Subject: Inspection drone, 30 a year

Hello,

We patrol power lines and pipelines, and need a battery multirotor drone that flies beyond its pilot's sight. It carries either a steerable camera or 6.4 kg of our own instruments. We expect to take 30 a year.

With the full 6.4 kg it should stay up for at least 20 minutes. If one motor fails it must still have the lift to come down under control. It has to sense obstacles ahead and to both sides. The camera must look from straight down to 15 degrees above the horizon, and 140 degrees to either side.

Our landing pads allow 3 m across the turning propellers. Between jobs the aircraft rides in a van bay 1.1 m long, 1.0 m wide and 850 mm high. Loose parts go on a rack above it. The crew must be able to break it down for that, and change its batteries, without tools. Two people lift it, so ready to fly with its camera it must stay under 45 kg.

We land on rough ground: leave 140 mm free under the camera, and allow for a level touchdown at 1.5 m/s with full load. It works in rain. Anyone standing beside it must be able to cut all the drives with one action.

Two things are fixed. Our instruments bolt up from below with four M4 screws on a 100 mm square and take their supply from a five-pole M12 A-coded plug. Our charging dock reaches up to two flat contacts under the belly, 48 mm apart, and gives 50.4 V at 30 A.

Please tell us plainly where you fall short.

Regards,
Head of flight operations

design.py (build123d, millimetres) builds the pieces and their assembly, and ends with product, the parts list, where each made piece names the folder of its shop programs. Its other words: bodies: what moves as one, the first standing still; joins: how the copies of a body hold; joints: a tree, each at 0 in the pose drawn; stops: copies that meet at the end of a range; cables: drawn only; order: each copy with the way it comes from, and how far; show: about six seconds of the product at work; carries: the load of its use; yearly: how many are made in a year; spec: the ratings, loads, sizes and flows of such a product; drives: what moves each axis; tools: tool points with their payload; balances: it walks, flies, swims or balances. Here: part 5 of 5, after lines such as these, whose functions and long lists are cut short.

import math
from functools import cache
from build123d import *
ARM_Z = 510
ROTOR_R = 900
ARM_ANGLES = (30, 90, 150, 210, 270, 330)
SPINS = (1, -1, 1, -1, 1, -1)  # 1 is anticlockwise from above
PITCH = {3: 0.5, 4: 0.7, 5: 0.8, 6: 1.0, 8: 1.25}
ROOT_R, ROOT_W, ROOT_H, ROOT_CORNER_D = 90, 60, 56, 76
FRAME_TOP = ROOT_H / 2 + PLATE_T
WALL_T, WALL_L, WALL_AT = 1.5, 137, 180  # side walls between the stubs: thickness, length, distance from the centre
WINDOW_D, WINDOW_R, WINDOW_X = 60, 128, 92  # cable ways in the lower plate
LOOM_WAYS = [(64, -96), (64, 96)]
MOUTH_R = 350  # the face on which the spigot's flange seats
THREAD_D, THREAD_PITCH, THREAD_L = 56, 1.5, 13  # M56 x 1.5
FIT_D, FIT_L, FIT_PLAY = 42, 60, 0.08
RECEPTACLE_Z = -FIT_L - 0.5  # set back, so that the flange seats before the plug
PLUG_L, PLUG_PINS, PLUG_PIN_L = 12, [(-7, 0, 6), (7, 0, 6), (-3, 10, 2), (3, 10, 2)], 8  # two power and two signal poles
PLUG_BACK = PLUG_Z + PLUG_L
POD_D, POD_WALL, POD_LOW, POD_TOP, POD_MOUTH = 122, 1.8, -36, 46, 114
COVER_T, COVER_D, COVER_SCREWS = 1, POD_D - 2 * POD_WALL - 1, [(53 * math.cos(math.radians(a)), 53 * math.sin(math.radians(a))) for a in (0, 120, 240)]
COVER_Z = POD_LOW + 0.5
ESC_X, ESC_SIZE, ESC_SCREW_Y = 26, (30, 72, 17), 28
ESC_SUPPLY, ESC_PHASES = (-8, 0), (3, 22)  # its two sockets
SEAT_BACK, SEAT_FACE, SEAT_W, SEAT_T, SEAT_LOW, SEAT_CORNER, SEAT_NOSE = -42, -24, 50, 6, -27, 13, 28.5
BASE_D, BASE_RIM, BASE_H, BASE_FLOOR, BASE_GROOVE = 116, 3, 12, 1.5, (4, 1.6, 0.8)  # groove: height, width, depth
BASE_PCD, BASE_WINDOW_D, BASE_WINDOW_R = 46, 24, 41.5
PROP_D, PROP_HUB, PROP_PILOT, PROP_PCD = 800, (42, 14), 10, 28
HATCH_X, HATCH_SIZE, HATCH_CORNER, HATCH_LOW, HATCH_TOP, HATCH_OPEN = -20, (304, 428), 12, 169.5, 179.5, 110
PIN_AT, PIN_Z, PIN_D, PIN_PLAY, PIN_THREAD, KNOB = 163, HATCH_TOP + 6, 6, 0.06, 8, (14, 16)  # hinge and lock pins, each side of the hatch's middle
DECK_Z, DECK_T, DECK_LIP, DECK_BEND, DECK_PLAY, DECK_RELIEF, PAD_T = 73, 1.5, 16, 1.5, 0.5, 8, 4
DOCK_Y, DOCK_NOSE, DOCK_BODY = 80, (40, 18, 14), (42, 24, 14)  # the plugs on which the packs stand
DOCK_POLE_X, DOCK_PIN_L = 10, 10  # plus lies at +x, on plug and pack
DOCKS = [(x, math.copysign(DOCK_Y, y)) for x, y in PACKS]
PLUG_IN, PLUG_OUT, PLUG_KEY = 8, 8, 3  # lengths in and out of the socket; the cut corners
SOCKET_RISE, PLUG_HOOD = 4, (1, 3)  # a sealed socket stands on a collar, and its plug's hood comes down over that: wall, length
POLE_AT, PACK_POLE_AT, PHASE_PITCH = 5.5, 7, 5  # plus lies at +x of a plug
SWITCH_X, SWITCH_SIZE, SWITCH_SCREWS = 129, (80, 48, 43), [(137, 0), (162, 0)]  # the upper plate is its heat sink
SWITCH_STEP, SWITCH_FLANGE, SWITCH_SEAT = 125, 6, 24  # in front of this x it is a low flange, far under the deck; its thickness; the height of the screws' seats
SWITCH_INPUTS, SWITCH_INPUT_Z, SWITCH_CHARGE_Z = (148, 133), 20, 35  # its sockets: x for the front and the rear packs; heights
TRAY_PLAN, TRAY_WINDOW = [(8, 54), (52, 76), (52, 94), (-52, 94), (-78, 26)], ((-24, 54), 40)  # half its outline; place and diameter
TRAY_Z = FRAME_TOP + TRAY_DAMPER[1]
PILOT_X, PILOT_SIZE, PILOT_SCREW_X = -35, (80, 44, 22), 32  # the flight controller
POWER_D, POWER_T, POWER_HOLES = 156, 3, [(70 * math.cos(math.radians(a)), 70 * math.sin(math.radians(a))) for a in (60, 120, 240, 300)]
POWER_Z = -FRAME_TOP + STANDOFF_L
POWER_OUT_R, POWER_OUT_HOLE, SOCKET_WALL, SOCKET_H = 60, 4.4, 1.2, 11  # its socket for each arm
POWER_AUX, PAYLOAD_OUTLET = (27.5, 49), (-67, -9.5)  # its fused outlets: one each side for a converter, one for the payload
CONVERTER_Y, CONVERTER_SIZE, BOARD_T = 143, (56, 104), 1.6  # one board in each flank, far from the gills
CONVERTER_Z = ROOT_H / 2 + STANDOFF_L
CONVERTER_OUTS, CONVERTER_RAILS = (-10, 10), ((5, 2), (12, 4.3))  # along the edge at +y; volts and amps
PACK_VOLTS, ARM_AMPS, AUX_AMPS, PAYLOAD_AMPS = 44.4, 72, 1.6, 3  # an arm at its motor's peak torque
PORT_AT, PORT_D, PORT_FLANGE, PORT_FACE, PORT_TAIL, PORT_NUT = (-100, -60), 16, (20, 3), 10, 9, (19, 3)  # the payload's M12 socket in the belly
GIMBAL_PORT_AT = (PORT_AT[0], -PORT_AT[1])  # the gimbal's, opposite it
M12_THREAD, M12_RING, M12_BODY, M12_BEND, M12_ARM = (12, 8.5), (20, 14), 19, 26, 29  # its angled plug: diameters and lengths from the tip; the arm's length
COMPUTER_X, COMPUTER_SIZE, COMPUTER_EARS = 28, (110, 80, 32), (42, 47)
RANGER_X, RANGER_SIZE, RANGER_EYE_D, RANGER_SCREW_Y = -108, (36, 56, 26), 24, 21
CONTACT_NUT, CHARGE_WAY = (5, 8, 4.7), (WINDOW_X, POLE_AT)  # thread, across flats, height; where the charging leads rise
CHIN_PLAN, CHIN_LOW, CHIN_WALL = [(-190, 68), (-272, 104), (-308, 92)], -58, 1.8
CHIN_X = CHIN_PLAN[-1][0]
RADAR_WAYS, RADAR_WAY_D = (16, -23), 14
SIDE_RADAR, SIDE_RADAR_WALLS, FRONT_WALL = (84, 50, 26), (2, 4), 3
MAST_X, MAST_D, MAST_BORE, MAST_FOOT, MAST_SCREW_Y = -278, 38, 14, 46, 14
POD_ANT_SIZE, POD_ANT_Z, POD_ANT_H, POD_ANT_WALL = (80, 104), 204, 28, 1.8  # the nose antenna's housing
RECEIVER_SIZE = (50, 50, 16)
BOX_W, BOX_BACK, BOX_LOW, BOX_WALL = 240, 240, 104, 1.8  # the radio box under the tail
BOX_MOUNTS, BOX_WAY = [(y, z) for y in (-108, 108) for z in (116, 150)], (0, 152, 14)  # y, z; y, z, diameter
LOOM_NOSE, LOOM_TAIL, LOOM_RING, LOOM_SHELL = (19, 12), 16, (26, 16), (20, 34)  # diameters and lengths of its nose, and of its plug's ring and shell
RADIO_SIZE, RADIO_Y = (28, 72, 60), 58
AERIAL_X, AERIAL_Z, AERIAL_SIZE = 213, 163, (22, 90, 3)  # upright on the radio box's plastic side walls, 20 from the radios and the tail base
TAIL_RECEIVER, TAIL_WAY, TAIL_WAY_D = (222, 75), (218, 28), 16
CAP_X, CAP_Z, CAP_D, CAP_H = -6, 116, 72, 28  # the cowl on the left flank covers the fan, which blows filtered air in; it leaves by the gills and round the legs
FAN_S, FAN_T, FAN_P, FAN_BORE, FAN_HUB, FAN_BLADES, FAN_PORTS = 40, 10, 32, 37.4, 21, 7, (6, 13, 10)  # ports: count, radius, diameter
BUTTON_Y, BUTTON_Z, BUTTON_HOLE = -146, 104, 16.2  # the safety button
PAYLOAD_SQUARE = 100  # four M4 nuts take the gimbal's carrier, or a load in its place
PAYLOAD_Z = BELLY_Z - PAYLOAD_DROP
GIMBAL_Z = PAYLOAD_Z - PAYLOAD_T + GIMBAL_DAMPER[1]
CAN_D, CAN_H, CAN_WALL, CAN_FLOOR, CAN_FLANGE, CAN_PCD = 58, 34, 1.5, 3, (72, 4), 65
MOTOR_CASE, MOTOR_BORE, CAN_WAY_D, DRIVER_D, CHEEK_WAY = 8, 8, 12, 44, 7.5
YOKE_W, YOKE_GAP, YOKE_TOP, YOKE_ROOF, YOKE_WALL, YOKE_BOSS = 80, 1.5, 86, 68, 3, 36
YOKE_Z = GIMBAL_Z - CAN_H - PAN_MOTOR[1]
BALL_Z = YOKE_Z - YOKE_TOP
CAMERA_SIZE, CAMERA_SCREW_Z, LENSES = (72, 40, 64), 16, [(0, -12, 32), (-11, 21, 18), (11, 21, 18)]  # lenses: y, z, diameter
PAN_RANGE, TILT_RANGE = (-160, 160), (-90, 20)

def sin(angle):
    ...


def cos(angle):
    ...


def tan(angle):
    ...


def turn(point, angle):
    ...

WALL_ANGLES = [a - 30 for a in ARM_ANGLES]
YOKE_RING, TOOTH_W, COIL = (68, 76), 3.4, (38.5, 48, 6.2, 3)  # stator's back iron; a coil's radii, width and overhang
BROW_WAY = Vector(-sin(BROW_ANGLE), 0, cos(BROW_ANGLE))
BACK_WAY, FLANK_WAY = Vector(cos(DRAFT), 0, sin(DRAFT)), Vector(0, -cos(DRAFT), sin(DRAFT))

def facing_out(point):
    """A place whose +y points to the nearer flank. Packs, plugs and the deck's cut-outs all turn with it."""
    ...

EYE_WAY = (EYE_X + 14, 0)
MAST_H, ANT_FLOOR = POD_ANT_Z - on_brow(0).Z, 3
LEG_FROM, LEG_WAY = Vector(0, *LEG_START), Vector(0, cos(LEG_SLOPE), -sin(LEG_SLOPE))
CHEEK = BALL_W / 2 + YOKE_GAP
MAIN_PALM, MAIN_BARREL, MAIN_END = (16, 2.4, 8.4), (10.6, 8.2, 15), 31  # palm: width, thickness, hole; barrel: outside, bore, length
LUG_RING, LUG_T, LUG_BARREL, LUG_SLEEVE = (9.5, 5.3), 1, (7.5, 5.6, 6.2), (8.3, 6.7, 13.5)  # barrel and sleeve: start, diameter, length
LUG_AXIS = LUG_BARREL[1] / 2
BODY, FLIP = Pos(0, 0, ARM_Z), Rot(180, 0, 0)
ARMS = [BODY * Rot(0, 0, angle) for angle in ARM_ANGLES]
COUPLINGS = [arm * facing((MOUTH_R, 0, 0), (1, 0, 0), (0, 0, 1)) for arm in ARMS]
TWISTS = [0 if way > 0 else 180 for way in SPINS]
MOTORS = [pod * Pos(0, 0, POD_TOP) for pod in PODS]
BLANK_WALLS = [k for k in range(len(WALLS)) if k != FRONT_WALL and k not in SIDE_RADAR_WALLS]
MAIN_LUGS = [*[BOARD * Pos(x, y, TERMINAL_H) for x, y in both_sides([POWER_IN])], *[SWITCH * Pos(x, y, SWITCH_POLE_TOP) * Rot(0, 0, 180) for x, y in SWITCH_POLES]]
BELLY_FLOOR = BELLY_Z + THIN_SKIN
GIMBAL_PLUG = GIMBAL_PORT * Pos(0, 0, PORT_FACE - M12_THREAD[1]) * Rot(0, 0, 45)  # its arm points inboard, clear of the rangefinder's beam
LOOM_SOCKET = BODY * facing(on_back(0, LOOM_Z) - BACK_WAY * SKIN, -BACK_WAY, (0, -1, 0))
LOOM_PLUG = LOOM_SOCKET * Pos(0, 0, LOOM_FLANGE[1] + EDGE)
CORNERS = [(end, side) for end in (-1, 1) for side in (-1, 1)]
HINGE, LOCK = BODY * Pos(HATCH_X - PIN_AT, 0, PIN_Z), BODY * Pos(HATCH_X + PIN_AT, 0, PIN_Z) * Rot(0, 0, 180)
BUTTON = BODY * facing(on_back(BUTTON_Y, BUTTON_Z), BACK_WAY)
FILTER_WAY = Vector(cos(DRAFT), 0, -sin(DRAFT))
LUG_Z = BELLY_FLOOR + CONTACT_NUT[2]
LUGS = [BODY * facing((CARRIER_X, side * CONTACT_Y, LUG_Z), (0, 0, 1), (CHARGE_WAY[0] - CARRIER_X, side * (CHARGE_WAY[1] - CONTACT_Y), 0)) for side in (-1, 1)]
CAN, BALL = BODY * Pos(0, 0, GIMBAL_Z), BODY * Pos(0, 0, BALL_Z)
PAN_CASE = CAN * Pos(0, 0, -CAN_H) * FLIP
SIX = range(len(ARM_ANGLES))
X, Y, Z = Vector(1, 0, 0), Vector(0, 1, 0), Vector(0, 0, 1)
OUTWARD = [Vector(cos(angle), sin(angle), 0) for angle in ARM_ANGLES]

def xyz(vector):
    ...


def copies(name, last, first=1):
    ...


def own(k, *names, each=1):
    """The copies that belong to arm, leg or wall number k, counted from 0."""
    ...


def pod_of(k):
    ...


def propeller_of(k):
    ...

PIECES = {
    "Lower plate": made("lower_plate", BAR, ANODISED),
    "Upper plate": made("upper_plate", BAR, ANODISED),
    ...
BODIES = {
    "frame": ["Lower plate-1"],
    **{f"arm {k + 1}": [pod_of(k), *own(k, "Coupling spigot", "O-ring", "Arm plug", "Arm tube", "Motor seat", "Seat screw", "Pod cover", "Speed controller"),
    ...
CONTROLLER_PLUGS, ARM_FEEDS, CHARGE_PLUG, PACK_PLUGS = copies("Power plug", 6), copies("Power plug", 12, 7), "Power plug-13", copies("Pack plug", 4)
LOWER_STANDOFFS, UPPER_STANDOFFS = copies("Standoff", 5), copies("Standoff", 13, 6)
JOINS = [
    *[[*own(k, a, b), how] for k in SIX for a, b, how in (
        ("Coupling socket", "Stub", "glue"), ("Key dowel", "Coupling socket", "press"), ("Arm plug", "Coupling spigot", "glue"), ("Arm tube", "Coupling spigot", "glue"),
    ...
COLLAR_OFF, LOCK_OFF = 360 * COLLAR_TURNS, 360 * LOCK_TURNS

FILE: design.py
JOINTS = [
    *[{"name": f"rotor {k + 1}", "type": "hinge", "on": f"arm {k + 1}", "moves": f"rotor {k + 1}", "at": xyz(MOTORS[k].position), "axis": xyz(Z)} for k in SIX],
    {"name": "pan", "type": "hinge", "on": "frame", "moves": "yoke", "at": xyz(PAN_CASE.position), "axis": xyz(Z), "range": list(PAN_RANGE)},
    {"name": "tilt", "type": "hinge", "on": "yoke", "moves": "ball", "at": xyz(BALL.position), "axis": xyz(Y), "range": list(TILT_RANGE)},
    {"name": "hatch", "type": "hinge", "on": "frame", "moves": "hatch", "at": xyz(HINGE.position), "axis": xyz(-Y), "range": [0, HATCH_OPEN],
     "after": {"hatch lock": LOCK_OFF}, "holds_by": "hand"},
    {"name": "hatch lock", "type": "screw", "on": "frame", "moves": "lock pin", "at": xyz(LOCK.position), "axis": xyz(-Y), "pitch": PITCH[PIN_THREAD],
     "range": [0, LOCK_OFF], "comes_out": True, "holds_by": ["Lock ring-1", "Lock block-1"]},
    *[{"name": f"coupling {k + 1}", "type": "slide", "on": "frame", "moves": f"arm {k + 1}", "at": xyz(COUPLINGS[k].position), "axis": xyz(OUTWARD[k]),
       "range": [0, FIT_L + 10], "after": {f"collar {k + 1}": COLLAR_OFF}, "comes_out": True} for k in SIX],
    # A collar is captive on its arm and goes off with it; here it is hung on the socket's thread
    *[{"name": f"collar {k + 1}", "type": "screw", "on": "frame", "moves": f"collar {k + 1}", "at": xyz(COUPLINGS[k].position), "axis": xyz(OUTWARD[k]),
       "pitch": THREAD_PITCH, "range": [0, COLLAR_OFF], "comes_out": True, "holds_by": own(k, "Collar ring", "Collar")} for k in SIX],
]


def put(what, way=None, travel=40):
    step = {"put": [what] if isinstance(what, str) else what}
    return step if way is None else {**step, "from": xyz(way), "travel": travel}


def put_along(what, *moves):
    return {**put(what), "path": [xyz(move) for move in moves]}


def aside(name, way, travel, *steps):
    """A group is built on the bench, then put in."""
    return [{"group": name, "steps": list(steps)}, put(f"@{name}", way, travel)]


def stub_steps(k):
    out, side = OUTWARD[k], OUTWARD[k].cross(Z)
    socket = aside(f"socket {k + 1}", out, 70, put(own(k, "Coupling socket")), put(own(k, "Collar ring"), out),
                   put(own(k, "Key dowel"), side * SPINS[k]), put(own(k, "Arm receptacle"), -out))
    screws = [put(screw, side * way) for screw, way in zip(own(k, "Socket screw", each=2), (-1, 1))]
    return aside(f"stub {k + 1}", Z, 80, put(own(k, "Stub")), *socket, *screws, put(own(k, "Crush sleeve", each=4), Z, 70))


def wall_steps(k):
    if k == FRONT_WALL:
        return aside(f"wall {k + 1}", Z, 80, put("Front wall-1"), put("Wall grommet-1", -X))
    if k in BLANK_WALLS:
        return [put(own(BLANK_WALLS.index(k), "Blank wall"), Z, 80)]
    out, n = Vector(cos(WALL_ANGLES[k]), sin(WALL_ANGLES[k]), 0), SIDE_RADAR_WALLS.index(k)
    return aside(f"wall {k + 1}", Z, 80, put(own(n, "Side wall")), put(own(n, "Side radar"), out), put(own(n, "Side radar screw", each=2), -out))


def motor_steps(k):
    """Each bearing is pressed by the ring that is tight; then the rotor slips into the base."""
    lower, upper = ([f"Motor bearing {ring} ring-{2 * k + n}" for ring in ("outer", "inner")] for n in (1, 2))
    bell = aside(f"bell {k + 1}", Z, 50, put(own(k, "Bell")), put(own(k, "Magnet ring"), -Z), put(own(k, "Motor shaft"), Z, 70), put(upper, -Z),
                 put(own(k, "Bearing spacer"), -Z))
    return aside(f"motor {k + 1}", Z, 30, put(own(k, "Motor base")), put(lower, -Z), put(own(k, "Stator core", "Stator winding"), Z),
                 put(own(k, "Bearing shim"), Z), put(own(k, "Wave washer"), Z), *bell, put(own(k, "Circlip"), -Z))


def arm_steps(k):
    out, side = OUTWARD[k], OUTWARD[k].cross(Z)
    rivets = [put(rivet, side * way) for rivet, way in zip(own(k, "Rivet", each=2), (-1, 1))]
    cover = aside(f"cover {k + 1}", -Z, 40, put(own(k, "Pod cover")), put(own(k, "Speed controller"), Z), put(own(k, "Controller screw", each=2), -Z),
                  put(own(k, "Power plug", "Phase plug"), Z))  # the leads' loops reach the controller while the cover hangs 50 below the pod
    return aside(f"arm {k + 1}", out, 90, put(own(k, "Coupling spigot")), put(own(k, "O-ring"), -out, 60), put(own(k, "Arm plug"), -out), put(own(k, "Collar"), out, 60),
                 put(own(k, "Arm tube"), out), *rivets, put(pod_of(k), out, 120), put_along(own(k, "Motor seat"), out * (SEAT_FACE - SEAT_BACK + 1), Z * 90),
                 put(own(k, "Seat screw"), -Z), *motor_steps(k), put(own(k, "Motor screw", each=4), -Z, 100), *cover, put(own(k, "Cover screw", each=3), -Z))


def leg_steps(k):
    end, side = CORNERS[k]
    way = Vector(0, side * LEG_WAY.Y, LEG_WAY.Z)
    return [*aside(f"leg {k + 1}", way, 80, put(own(k, "Leg")), put(own(k, "Leg liner"), -way, 200)), put(own(k, "Leg pin"), X * end)]


def leg_pair_steps(n):
    """Two legs are pinned and clamped in their socket on the bench."""
    return aside(f"leg pair {n + 1}", -Z, 70, put(own(n, "Leg socket")), *leg_steps(2 * n), *leg_steps(2 * n + 1), put(own(n, "Pinch screw", each=2), -X * CORNERS[2 * n][0]))


HALVES, TEE_SCREWS = copies("T-joint half", 8), copies("T-joint screw", 8)
ORDER = [
    put("Lower plate-1"),
    put(LOWER_STANDOFFS, -Z), put(copies("Clinch nut", 4) + copies("Leg bearer", 2), Z, 70),
    put(copies("Payload post", 4) + copies("Belly post", 4), -Z), put(copies("Payload screw", 4) + copies("Belly screw", 4), Z, 70),
    *[step for k in SIX for step in stub_steps(k)],
    *[step for k in SIX for step in wall_steps(k)],
    *aside("top", Z, 40, put("Upper plate-1"), put(UPPER_STANDOFFS + copies("Switch nut", 2), -Z), put("Hull-1", Z),
           put(copies("Canopy post", 4) + copies("Deck post", 4), Z), put(copies("Post screw", 8), -Z), put(copies("Tray damper", 4), Z), put(copies("Damper screw", 4), -Z),
           put(copies("Loom grommet", 2), Z)),
    put(copies("Frame bolt", 16) + copies("Bearer screw", 4), Z, 90), put(copies("Frame nut", 16), -Z, 70),
    put(copies("Deck post", 12, 5), Z), put(copies("Frame bolt", 24, 17), -Z, 90),
    put("Mission computer-1", -Z, 140), put(copies("Computer screw", 4), -Z),
    # All soldering and crimping is done on the bench; in the aircraft the harness is plugged and bolted from above
    *aside("board", Z, 90, put("Distribution board-1"), put(copies("Board terminal", 2) + copies("Board socket", 6), Z)),
    put(copies("Board screw", 4) + ARM_FEEDS, Z, 90),
    put("Power switch-1", Z), put(copies("Switch screw", 2), Z, 60), put(copies("Main lug", 4), Z, 90), put(copies("Lug screw", 4), Z, 90),
    put(copies("Terminal cover", 2), Z, 90), put(["Board cover screw-1", "Switch cover screw-1"], Z, 90), put(CHARGE_PLUG, -X, 20),
    *aside("nose", -Z, 140, put("Chin-1"), put("Twin camera-1", -Z), put(copies("Twin camera screw", 2), Z, 130),
           put(copies("Nose radar", 2), -X), put(copies("Nose radar screw", 8), -X)),
    put(copies("Chin screw", 4), Z),
    put(copies("Converter board", 2), Z), put(copies("Board screw", 12, 5), Z),
    *aside("tray", Z, 40, put("Avionics tray-1"), put("Flight controller-1", Z), put(copies("Tray screw", 2), -Z)),
    put(copies("Tray screw", 6, 3), Z),
    *aside("deck", Z, 120, put("Battery deck-1"), put(copies("Plug stud", 8), Z), put(copies("Battery plug", 4), -Z), put(copies("Plug nut", 8), -Z), put(copies("Battery pad", 6), Z)),
    put(copies("Deck screw", 12), Z),
    *[put_along(plug, Y * side * 20, Z * 200) for plug, (_, side) in zip(PACK_PLUGS, CORNERS)],  # they go down behind the deck
    *leg_pair_steps(0), *leg_pair_steps(1), put(copies("Leg bolt", 16), -Z, 60),
    *aside("belly", -Z, 500, put("Belly-1"), put(["Rangefinder-1", "Payload socket-1", "Gimbal socket-1"], Z, 80),
           put([*copies("Rangefinder screw", 2), "Payload socket nut-1", "Gimbal socket nut-1"], -Z),
           put("Contact carrier-1", -Z),
           put(copies("Charging contact", 2), -Z), put(copies("Contact nut", 2), Z, 80),
           *[put(own(k, "Ring terminal", "Terminal sleeve"), Z, 80) for k in range(2)], put(copies("Contact nut", 4, 3), Z, 80)),
    put(copies("Belly screw", 8, 5), -Z),
    put(HALVES[::2], Y), put(copies("Skid", 2), -Y), put(HALVES[1::2], -Y), put(TEE_SCREWS[::2], Y), put(TEE_SCREWS[1::2], -Y),
    *[put(own(k, piece), Y * side * way) for piece, way in (("T-joint bolt", 1), ("T-joint nut", -1)) for k, (_, side) in enumerate(CORNERS)],
    put(copies("Skid plug", 2), -X), put(copies("Skid plug", 4, 3), X),
    *[step for k in SIX for step in arm_steps(k)],
    *aside("payload plate", -Z, 50, put("Payload plate-1"), put(copies("Payload nut", 4), Z)), put(copies("Payload screw", 8, 5), -Z),
    *aside("gimbal", -Z, 50,
           put("Pan housing-1"), put("Pan stop screw-1", -X), put(["Pan motor case-1", "Pan motor bell-1"], -Z), put("Gimbal driver-1", Z), put(copies("Pan motor screw", 3), Z, 50),
           put("Gimbal plate-1", Z), put("Gimbal grommet-1", Z), put(copies("Damper", 4), -Z), put(copies("Gimbal screw", 8), Z),
           put("Gimbal carrier-1", -Z, 70), put(copies("Gimbal screw", 12, 9), -Z),
           put("Yoke-1", -Z), put("Gimbal driver-2", -Z, 140), put(copies("Pan motor screw", 6, 4), -Z, 140),
           *aside("ball", -Z, 130, put("Ball back-1"), put(["Tilt motor case-1", "Tilt motor bell-1"], Y), put_along(copies("Bulkhead screw", 3), -Y * 12, -X * 60),
                  put(["Tilt bearing outer ring-1", "Tilt bearing inner ring-1"], -Y)),
           # The pivot is pressed while the ball is still empty: an anvil reaches in through its open front and backs the inner ring
           put(copies("Tilt motor screw", 3), Y), put("Tilt stop pin-1", -Y), put("Tilt pivot-1", -Y), put(copies("Pivot screw", 2), -Y),
           put("Camera-1", -X, 80), put(copies("Camera screw", 2), X), put("Ball front-1", -X, 60), put(copies("Camera screw", 4, 3), -X)),
    put(copies("Carrier screw", 4), -Z), put("Gimbal plug-1", -Z),
    put("Rim seal-1", Z),
    *aside("canopy", Z, 130,
           put("Canopy-1"), put_along("Air filter-1", FILTER_WAY * 10, -Z * 50), put("Hatch gasket-1", Z),
           *aside("antenna", BROW_WAY, 40, put("Antenna mast-1"), put("Satellite receiver-1", Z), put("Antenna cap-1", Z), put(copies("Antenna screw", 4), -Z)),
           put(copies("Mast screw", 2), -BROW_WAY),
           *aside("radios", BACK_WAY, 40, put("Radio box-1"), put(copies("Aerial", 2) + copies("Radio", 2), Z, 130), put(copies("Radio screw", 4), -Z)),
           put(copies("Box screw", 4), -BACK_WAY), put("Canopy socket-1", -BACK_WAY), put_along("Canopy socket nut-1", BACK_WAY * 15, Z * 130),
           put(copies("Tail stay", 2), BACK_WAY), put(copies("Stay screw", 2), -BACK_WAY), put(copies("Stay foot", 2), Z),
           *aside("tail", Z, 40, put("Tail base-1"), put([*copies("Tail post", 3), "Satellite receiver-2"], Z), put(copies("Tail post screw", 3), -Z)),
           put(copies("Tail base screw", 4) + copies("Foot screw", 2), Z), put("Tail shell-1", Z), put("Tail washer-1", Z), put("Tail bolt-1", Z),
           put("Fan filter-1", FLANK_WAY), put("Side cap-1", FLANK_WAY), put(["Fan frame-1", "Fan rotor-1"], -FLANK_WAY), put(copies("Fan screw", 4), -FLANK_WAY),
           put("Safety button-1", BACK_WAY, 50), put("Button nut-1", -BACK_WAY)),
    put(["Hinge block-1", "Lock block-1"], Z), put(copies("Block screw", 4), Z),
    put_along("Canopy plug-1", -BACK_WAY * 80, Z * 100),  # a hand reaches it through the hatch's opening
    # The straps stay in the deck; in service they are unbuckled, and the packs lift out through the hatch
    put(copies("Battery pack", 4), Z, 120), {**put(copies("Battery strap", 2)), "in_place": "threaded"},
    *aside("hatch", Z, 40, put("Hatch-1"), put(copies("Hatch strip", 2) + copies("Hatch leaf", 2), Z),
           *aside("catch", Z, 40, put("Hatch catch-1"), put("Catch loop-1", -Y)), put(copies("Hatch spar", 2), -Z),
           put(copies("Strip screw", 4) + copies("Catch screw", 2) + copies("Spar screw", 8), -Z)),
    put("Hinge pin-1", -Y, 60), *aside("lock", -Y, 60, put("Lock pin-1"), put("Lock ring-1", Y)),
    put([propeller_of(k) for k in SIX], Z), put(copies("Propeller washer", 6), Z), put(copies("Propeller screw", 24), Z),
]


def cable(diameter, colour, *corners, base=BODY, body="frame", radius=None):
    """Straight runs between the corners, with bends of 3.3 diameters' radius unless another is given. A name among the corners hands the cable on to that body."""
    owners, points, stations = [], [], []
    for corner in corners:
        if isinstance(corner, str):
            body = corner
        else:
            owners.append(body)
            points.append((base * Pos(corner)).position)
    runs = [(b - a).normalized() for a, b in zip(points, points[1:])]
    for owner, point, arriving, leaving in zip(owners, points, [runs[0], *runs], [*runs, runs[-1]]):
        back = (radius or 3.3 * diameter) * tan(arriving.get_angle(leaving) / 2)
        for at, way in ((point - arriving * back, arriving), (point + leaving * back, leaving)):
            if not stations or math.dist(xyz(at), stations[-1][1]) > 0.2:
                stations.append([owner, xyz(at), xyz(way)])
    return {"d": diameter, "finish": f"{colour} rubber", "through": stations}


POLES_OF, MOTOR_LEADS = ((1, "red"), (-1, "black")), ("black", "black", "black", "white")
BOARD_TOP, TERMINAL_Z, PILOT_Z, PORT_Z = POWER_Z + POWER_T, CONVERTER_Z + 6, TRAY_Z + 9, -FRAME_TOP - COMPUTER_SIZE[2] / 2
SWITCH_TOP, CHARGE_X, INPUT_Z, CHARGE_Z = FRAME_TOP + SWITCH_SIZE[2], SWITCH_STEP - SOCKET_RISE - PLUG_OUT, FRAME_TOP + SWITCH_INPUT_Z, FRAME_TOP + SWITCH_CHARGE_Z
PILOT_SIDE, PORT_SIDE, PORT_FRONT = PILOT_SIZE[1] / 2, COMPUTER_SIZE[1] / 2, COMPUTER_X - COMPUTER_SIZE[0] / 2
FEED_TOP, ESC_TOP, TERMINAL_X = BOARD_TOP + SOCKET_H + PLUG_OUT, COVER_Z + COVER_T + ESC_SIZE[2] + SOCKET_RISE + PLUG_OUT, CONVERTER_SIZE[1] / 2 - 2
(LOOM_X, LOOM_Y), LANE, PACK_LEAD = LOOM_WAYS[1], 4, 6.5
PAN_BOARD, TILT_BOARD, TILT_WAY = GIMBAL_Z - CAN_H + CAN_FLOOR + BOARD_T, YOKE_Z - YOKE_WALL - BOARD_T, CHEEK + CHEEK_WAY
LOOP_TOP, PHASE_LOOP, PHASE_CREST = 31, (-26, -14), (-2, 10)  # the service loops in a pod; the phase leads drip off below their plug, then rise over a crest to it
SLACK_X, SLACK_Y, SLACK_Z, SLACK_LANE = 122, (50, 112), 89, 4.6  # the loops behind the packs let the canopy rise 130, clear of its posts, while it is still plugged
PILOT_BACK, WAY_Z = PILOT_X + PILOT_SIZE[0] / 2, BOX_WAY[1]


def twisted(point, stations):
    """A lead's way along an arm: at each station (radius, angle) its place in the section is turned so far."""
    return [(radius, *turn(point, angle)) for radius, angle in stations]


def arm_cables(k):
    """Each lead sags in the stub and loops in the pod, so that its plug can be drawn."""
    frame, mine, twist = {"base": ARMS[k]}, {"base": ARMS[k], "body": f"arm {k + 1}"}, TWISTS[k]
    inner, outer, supply = MOUTH_R + RECEPTACLE_Z - PLUG_L, MOUTH_R + PLUG_BACK, ROTOR_R + ESC_X + ESC_SUPPLY[0]
    in_stub, in_tube = [(195, 0), (228, twist / 2), (260, twist), (inner, twist)], [(outer, twist), (400, twist), (550, twist / 2), (700, 0)]
    pole, signal = PLUG_PINS[1][0], PLUG_PINS[-1][1]
    loop = lambda y, z: [(supply - LOOP_TOP, y, z), (supply - LOOP_TOP, y, LOOP_TOP), (supply, y, LOOP_TOP), (supply, y, ESC_TOP)]
    x, side = TRAY_WINDOW[0][0] + 14 * cos(ARM_ANGLES[k]), math.copysign(1, sin(ARM_ANGLES[k]))
    from_pilot = [(*turn((x, side * y), -ARM_ANGLES[k]), z) for y, z in ((PILOT_SIDE, PILOT_Z), (TRAY_WINDOW[0][1], PILOT_Z), (TRAY_WINDOW[0][1], signal))]
    phases = [(ROTOR_R + ESC_X + ESC_PHASES[0] + n * PHASE_PITCH, ROTOR_R + BASE_WINDOW_R + 4 * n) for n in (-1, 0, 1)]
    return [
        *[cable(4.5, colour, (POWER_OUT_R, way * POLE_AT, FEED_TOP), (POWER_OUT_R, way * POLE_AT, 21), (100, way * POLE_AT, 21), (145, way * pole, -18),
                *twisted((way * pole, 0), in_stub), **frame) for way, colour in POLES_OF],
        cable(2.5, "white", *from_pilot, (ROOT_R, 0, signal), *twisted((0, signal), in_stub), **frame),
        *[cable(4.5, colour, *twisted((way * pole, 0), in_tube), *loop(way * POLE_AT, 0), **mine) for way, colour in POLES_OF],
        cable(2.5, "white", *twisted((0, signal), in_tube), *loop(0, signal), **mine),
        *[cable(3.5, "black", (near, ESC_PHASES[1], ESC_TOP), (near, ESC_PHASES[1], PHASE_CREST[1]), ((near + far) / 2, *PHASE_CREST), ((near + far) / 2, PHASE_CREST[0], PHASE_LOOP[1]),
                (far, *PHASE_LOOP), (far, PHASE_LOOP[0], LOOP_TOP), (far, 0, LOOP_TOP), (far, 0, POD_TOP + BASE_H - COIL[3]), **mine) for near, far in phases],
    ]


def pack_cables(k):
    """From a battery plug out round the deck's posts to the switch, whose sockets lie behind the deck. Red starts at the plug's own +x."""
    (x, y), socket, corner, z = DOCKS[k], SWITCH_INPUTS[k // 2], ((158, 158), (131, 134))[k // 2], DECK_Z - DOCK_BODY[2] / 2
    side, leads = math.copysign(1, y), []
    for diameter, colour, pole in ((PACK_LEAD, "red", 1), (PACK_LEAD, "black", -1), (2.5, "white", 0)):
        start, lane = (facing_out(DOCKS[k]) * Pos(pole * DOCK_POLE_X, DOCK_BODY[1] / 2, z)).position, -side * pole * PACK_POLE_AT
        leads.append(cable(diameter, colour, start, (start.X, side * (corner[1] + lane), z), (corner[0] + lane, side * (corner[1] + lane), z),
                           *[(socket, side * out, INPUT_Z + pole * PACK_POLE_AT) for out in (52, SWITCH_SIZE[1] / 2 + PLUG_OUT)], radius=3.3 * PACK_LEAD))
    return leads


def main_cable(n, colour):
    """An S of two arcs between the lugs on board and switch."""
    low, high = ((lug * Pos(MAIN_END, 0, MAIN_BARREL[0] / 2 - ARM_Z)).position for lug in MAIN_LUGS[n::2])
    lead = (high - low).length ** 2 / (4 * (high - low).X)
    return cable(10, colour, low, low + X * lead, high - X * lead, high, radius=31)


def pole_of(place, point):
    """A point of a plug or socket, counted from the plane of the arms."""
    return (place * Pos(point)).position - Z * ARM_Z


def to_canopy_plug(side, lane, x=SLACK_X, y=5):
    """Up behind the deck, out along a loop and back into the canopy's plug."""
    pole, shift = pole_of(LOOM_PLUG, (-side * y, (lane - 1) * SLACK_LANE, LOOM_SHELL[1])), lane * SLACK_LANE
    near, far = (side * (each + shift) for each in SLACK_Y)
    behind = pole - BACK_WAY * (pole.X - x)
    return [(x, near, SLACK_Z - shift), (x, far, SLACK_Z - shift), (x, far, behind.Z), behind, pole]


def to_canopy_socket(y, z, run):
    """In the radio box, forward into the socket's tail."""
    pole = pole_of(LOOM_SOCKET, (-y, z, -LOOM_TAIL))
    return [pole + BACK_WAY * run, pole]


def through_box_way(x, y, z=0):
    """From clips on the canopy's rear wall into the radio box, and round to the socket."""
    behind, pole = to_canopy_socket(y, 3 - z, 16 + z)
    return [(x, y, WAY_Z + z), (behind.X, y, WAY_Z + z), behind, pole]


def canopy_cables():
    """Seven leads come from the airframe to one plug; seven go on from its socket to the units that the canopy carries."""
    rise = lambda side, lane, z, x=SLACK_X: (x, side * (SLACK_Y[0] + lane * SLACK_LANE), z)
    radio, tail = [to_canopy_socket(side * 5, -4, 24) for side in (-1, 1)], to_canopy_socket(6, 2, 14)
    return [
        *[cable(4, "grey", *from_port(LANE, side), (LOOM_X + LANE, side * LOOM_Y, 46), rise(side, 0, 46, 98), rise(side, 0, 46), *to_canopy_plug(side, 0)) for side in (-1, 1)],
        *[cable(3, "white", (PILOT_BACK, side * 17, PILOT_Z), (25, side * 17, PILOT_Z), rise(side, 1, PILOT_Z, 60), rise(side, 1, PILOT_Z), *to_canopy_plug(side, 1)) for side in (-1, 1)],
        *[cable(1.5, colour, *from_port(pole, -1), (LOOM_X + pole, -LOOM_Y, 52 - pole), rise(-1, 2, 52 - pole, 104), rise(-1, 2, 52 - pole, SLACK_X + pole),
                *to_canopy_plug(-1, 2, SLACK_X + pole, 3 + pole)) for pole, colour in POLES_OF],
        cable(3, "grey", (131, 16, SWITCH_TOP), (131, 16, SLACK_Z - 2 * SLACK_LANE + 4), *to_canopy_plug(1, 2, 131, 3)[1:]),

        *[cable(4, "grey", (behind.X, side * (RADIO_Y - RADIO_SIZE[1] / 2), behind.Z), behind, pole) for side, (behind, pole) in zip((-1, 1), radio)],
        cable(3, "white", (214, TAIL_RECEIVER[1] - RECEIVER_SIZE[1] / 2, 240), (214, TAIL_WAY[1], 240), (214, TAIL_WAY[1], 210), (tail[0].X, tail[0].Y, 185), *tail),
        cable(3, "white", (MAST_X, 0, POD_ANT_Z + ANT_FLOOR), (MAST_X, 0, 100), (MAST_X, 130, 100), (-200, 232, WAY_Z), (169, 232, WAY_Z), *through_box_way(169, 2)),
        cable(3, "grey", pole_of(BUTTON, (0, 0, -33)), (140, BUTTON_Y, 101.5), (140, BUTTON_Y, 140), (169, -125, WAY_Z), *through_box_way(169, -2)),
        *[cable(1.5, colour, (CAP_X - pole, -237, CAP_Z + FAN_S / 2), (CAP_X - pole, -236, WAY_Z + pole), (173, -234, WAY_Z + pole), *through_box_way(173, -5, pole))
          for pole, colour in POLES_OF],
    ]


def to_gimbal_socket(y, z):
    """From the computer by a loop, which is plugged while the belly hangs open."""
    x = GIMBAL_PORT_AT[0]
    return [(PORT_FRONT, 33, z), (-70, 33, z), (-70, 92, z), (x, 92, z), (x, GIMBAL_PORT_AT[1] + y, z), (x, GIMBAL_PORT_AT[1] + y, BELLY_FLOOR + PORT_TAIL)]


def from_gimbal_plug(across, down_at):
    """Out of the plug's arm and over the gimbal plate, to where it goes down through its grommet."""
    start, bow = (pole_of(GIMBAL_PLUG, (M12_ARM + run, across, M12_BEND)) for run in (0, 55))
    return [start, bow, (*down_at, start.Z)]


def from_port(lane, side):
    """From the computer's side out to where it goes up through both plates."""
    return [(LOOM_X + lane, side * PORT_SIDE, PORT_Z), (LOOM_X + lane, side * LOOM_Y, PORT_Z)]


def to_nose(lane):
    """From the computer's front through the lower plate and the front wall into the chin."""
    return [(PORT_FRONT, 0, PORT_Z + 6 * lane), (6 * lane - WINDOW_X, 0, PORT_Z + 6 * lane), (6 * lane - WINDOW_X, 0, 4.5 * lane), (-230, 0, 4.5 * lane)]


def converter_cables(side):
    """A converter's feed, its 5 V to the flight controller and its 12 V to the computer."""
    x, y, middle = POWER_AUX[0], side * POWER_AUX[1], side * CONVERTER_Y
    (y5, x5), (y12, x12) = ((middle + at, -80 if side * at > 0 else -66) for at in CONVERTER_OUTS)
    return [
        cable(4, "grey", (x, y, BOARD_TOP), (x, y, -6), (16, side * 43, 8), (16, side * 43, 58), (32, side * 112, 58), (80, side * 112, 58), (80, middle, TERMINAL_Z), (TERMINAL_X, middle, TERMINAL_Z)),
        cable(3, "grey", (-TERMINAL_X, y5, TERMINAL_Z), (x5, y5, TERMINAL_Z), (x5, side * 112, PILOT_Z), (-64, side * 50, PILOT_Z), (-64, side * PILOT_SIDE, PILOT_Z)),
        cable(4, "grey", (-TERMINAL_X, y12, TERMINAL_Z), (x12, y12, TERMINAL_Z), (x12, side * 99, TERMINAL_Z), (-36, side * 113, TERMINAL_Z), (34, side * 113, TERMINAL_Z),
              (LOOM_X - LANE, side * LOOM_Y, TERMINAL_Z), *reversed(from_port(-LANE, side))),
    ]


CABLES = [
    *[lead for k in range(len(DOCKS)) for lead in pack_cables(k)],
    main_cable(0, "red"), main_cable(1, "black"),
    *[cable(4.5, colour, (LUGS[side > 0] * Pos(LUG_BARREL[0] + LUG_BARREL[2], 0, LUG_AXIS - ARM_Z)).position, (CHARGE_WAY[0], side * CHARGE_WAY[1], LUG_Z + LUG_AXIS),
            (CHARGE_WAY[0], side * CHARGE_WAY[1], 8), (61, side * POLE_AT, 8), (61, side * POLE_AT, CHARGE_Z), (CHARGE_X, side * POLE_AT, CHARGE_Z))
      for side, colour in POLES_OF],

    cable(3, "white", (SWITCH_STEP, 18, CHARGE_Z), (55, 18, CHARGE_Z), (24, 0, PILOT_Z), (PILOT_BACK, 0, PILOT_Z)),
    *[lead for k in SIX for lead in arm_cables(k)],
    *converter_cables(-1), *converter_cables(1),
    cable(4, "grey", (*PAYLOAD_OUTLET, BOARD_TOP), (*PAYLOAD_OUTLET, 14), (-WINDOW_X - 3, -13, 14), (-WINDOW_X - 3, -13, -50), (*PORT_AT, -58), (*PORT_AT, BELLY_FLOOR + PORT_TAIL)),
    cable(3, "white", (PORT_FRONT, -24, -56), (-50, -24, -56), (PORT_AT[0] + 5, PORT_AT[1], -68), (PORT_AT[0] + 5, PORT_AT[1], BELLY_FLOOR + PORT_TAIL)),
    cable(3, "white", *from_port(0, 1), (LOOM_X, LOOM_Y, PILOT_Z), (-2, 60, PILOT_Z), (-2, PILOT_SIDE, PILOT_Z)),
    *canopy_cables(),
    *[cable(2, "black", (AERIAL_X, side * RADIO_Y, BOX_LOW + BOX_WALL + RADIO_SIZE[2]), (AERIAL_X, side * RADIO_Y, 180), (AERIAL_X, side * 96, 180), (AERIAL_X, side * 104, AERIAL_Z),
            (AERIAL_X, side * (BOX_W / 2 - BOX_WALL - AERIAL_SIZE[2]), AERIAL_Z)) for side in (-1, 1)],
    cable(4, "grey", *to_nose(1), (-270, 0, RADAR_WAYS[0]), (CHIN_X, 0, RADAR_WAYS[0])),
    cable(4, "grey", *to_nose(0), (-275, 0, RADAR_WAYS[1]), (CHIN_X, 0, RADAR_WAYS[1])),
    cable(4, "grey", *to_nose(-1), (EYE_WAY[0], 0, -42), (EYE_WAY[0], 0, CHIN_LOW)),
    *[cable(4, "grey", (-15, side * PORT_SIDE, PORT_Z), (-15, side * 66, PORT_Z), (*turn((WINDOW_R, 0), side * 120), PORT_Z), (*turn((WINDOW_R, 0), side * 120), 0),
            (*turn((WALL_AT + WALL_T / 2, 0), side * 120), 0)) for side in (-1, 1)],
    cable(4, "grey", (PORT_FRONT, 20, -56), (-50, 20, -56), (-70, 20, -76), (RANGER_X + RANGER_SIZE[0] / 2, 20, -76)),
    cable(4, "grey", *to_gimbal_socket(-2, -54)), cable(2, "white", *to_gimbal_socket(3, -58.5)),
    cable(4, "grey", *from_gimbal_plug(-2, (2.5, 2.5)), (2.5, 2.5, GIMBAL_Z - 8), (4, 7, PAN_BOARD)),
    *[cable(1, colour, (x, -18, PAN_BOARD), (x, -18, PAN_BOARD + 6), (x, -3, PAN_BOARD + 6), (x, -3, GIMBAL_Z - CAN_H)) for x, colour in zip((-1.65, -0.55, 0.55, 1.65), MOTOR_LEADS)],
    *[cable(1.2, colour, (19, y, PAN_BOARD), (19, y, PAN_BOARD + 9), (2, y, PAN_BOARD + 9), (2, y, GIMBAL_Z - CAN_H), "yoke", (2, y, YOKE_Z), (2, y, TILT_BOARD - 7),
            (19, y, TILT_BOARD - 7), (19, y, TILT_BOARD)) for y, colour in ((-1.3, "red"), (0, "black"), (1.3, "white"))],
    *[cable(1, colour, (x, 18, TILT_BOARD), (x, 18, TILT_BOARD - 8), (x, TILT_WAY, TILT_BOARD - 11), (x, TILT_WAY, BALL_Z), (x, CHEEK, BALL_Z), body="yoke")
      for x, colour in zip((0.6, 1.7, 2.8, -3.1), MOTOR_LEADS)],
    cable(2, "white", *from_gimbal_plug(3, (-1.5, -1)), (-1.5, 1, GIMBAL_Z - CAN_H), "yoke", (-1.5, 1, YOKE_Z), (-1.5, 1, TILT_BOARD - 11),
          (-1.5, TILT_WAY, TILT_BOARD - 11), (-1.5, TILT_WAY, BALL_Z), (-1.5, CHEEK - 2, BALL_Z), "ball", (-1.5, CAMERA_SIZE[1] / 2, BALL_Z)),
]


def fly(turns, pan, tilt, seconds):
    return {"move": {**{f"rotor {k + 1}": 360 * turns * SPINS[k] for k in SIX}, "pan": pan, "tilt": tilt}, "seconds": seconds, "steady": True}


product = {
    "name": "Industrial hexacopter",
    "yearly": 30,
    "pieces": PIECES,
    "bodies": BODIES,
    "joins": JOINS,
    "joints": JOINTS,
    "stops": [{"joint": "hatch", "at": HATCH_OPEN, "between": ["Hatch leaf-1", "Hinge block-1"]},
              {"joint": "hatch", "at": 0, "between": ["Hatch-1", "Hatch gasket-1"]}],
    "drives": [
        # At 3800 rpm it gives 145 N on 6.2 N m: 1.95 times the weight, and 1.3 times on the four that carry it when one fails. The controller's 80 A set the peak.
        *[{"joint": f"rotor {k + 1}", "by": own(k, "Stator core", "Magnet ring"), "rated": 3.7, "peak": 6.9, "speed": 22800, "brake": False} for k in SIX],
        {"joint": "pan", "by": ["Pan motor case-1", "Pan motor bell-1"], "rated": 0.2, "peak": 0.3, "speed": 90, "brake": False},
        {"joint": "tilt", "by": ["Tilt motor case-1", "Tilt motor bell-1"], "rated": 0.12, "peak": 0.2, "speed": 90, "brake": False},
    ],
    "tools": [{"on": "Payload plate-1", "at": [0, 0, ARM_Z + PAYLOAD_Z], "payload_kg": 6.4}],
    "balances": True,
    # Rails
    #   44.4 V, 145 A in hover and 430 A at the drives' peak torque or with sagged packs: 108 A from each of four packs, 143 A from three
    #     -> a 150 A fuse, two keyed 150 A plugs and a 10 mm2 pair for each pack -> 600 A main switch -> bolted 35 mm2 pair, its lugs under covers -> distribution board
    #     -> an 80 A fuse, a plug and a 10 AWG pair for each arm's receptacle, plug and 80 A controller, 72 A at peak -> three plugged phase leads to the stator
    #     -> a 5 A ceramic fuse that breaks 10 kA and a latched plug for each converter board, where each rail has a fuse that breaks 1.5 kA
    #     -> a 4 A ceramic fuse that breaks 10 kA -> the payload's socket
    #   5 V left and 5 V right, 2 A each, held down to 10 V of supply: one converter board each -> the flight controller's two inputs -> both satellite receivers
    #   12 V right, 4.3 A, loaded with 3.1: mission computer, whose ports feed and read the radars, twin camera, rangefinder, radios and fan
    #   12 V left, 4.3 A, loaded with 2.4 at peak: the computer's gimbal ports -> the gimbal's M12 plug, two poles each way -> pan and tilt drivers and camera
    #   Charging, 50.4 V 30 A: belly contacts -> the main switch's charge port, which is open in flight
    # Signals
    #   Rotors: a white pair of its own from the flight controller through each coupling to its speed controller, so arms of one hand may change places; no brakes or encoders
    #   Packs: cell voltages, temperature and protection -> white lead -> main switch, which stops the charge and reports to the flight controller
    #   Pan and tilt: computer -> pan driver -> hollow shaft -> tilt driver; each driver feeds its motor by three black leads, and reads its encoder by a white one
    #   Camera: the white lead through both hollow shafts
    #   Canopy: receivers, radios, fan and safety button take 24 of the 26 poles of the bayonet plug in its rear wall
    #   Stop: the safety button opens the main switch, which cuts all six drives
    "cables": CABLES,
    "order": ORDER,
    "show": [fly(2, 0, -35, 1), fly(6, 100, -35, 1.5), fly(12, -100, -60, 2.2), fly(16, 0, -85, 1.3), fly(18, 0, 0, 1)],
    "carries": [{"on": ["Payload plate-1"], "newtons": 63}],
    "spec": {
        "grams": 34600,  # 33.6 kg without payload, and an estimated 1 kg of camera
        "volts": PACK_VOLTS,
        "mates": [["Payload plate-1", f"holes {PAYLOAD_SQUARE}"], ["Motor base-1", f"PCD {BASE_PCD}"], ["Bell-1", f"PCD {PROP_PCD}"]],
        "loads": [{"on": "Motor base-1", "newtons": 165, "way": [0, 0, 1]}],
    },
}
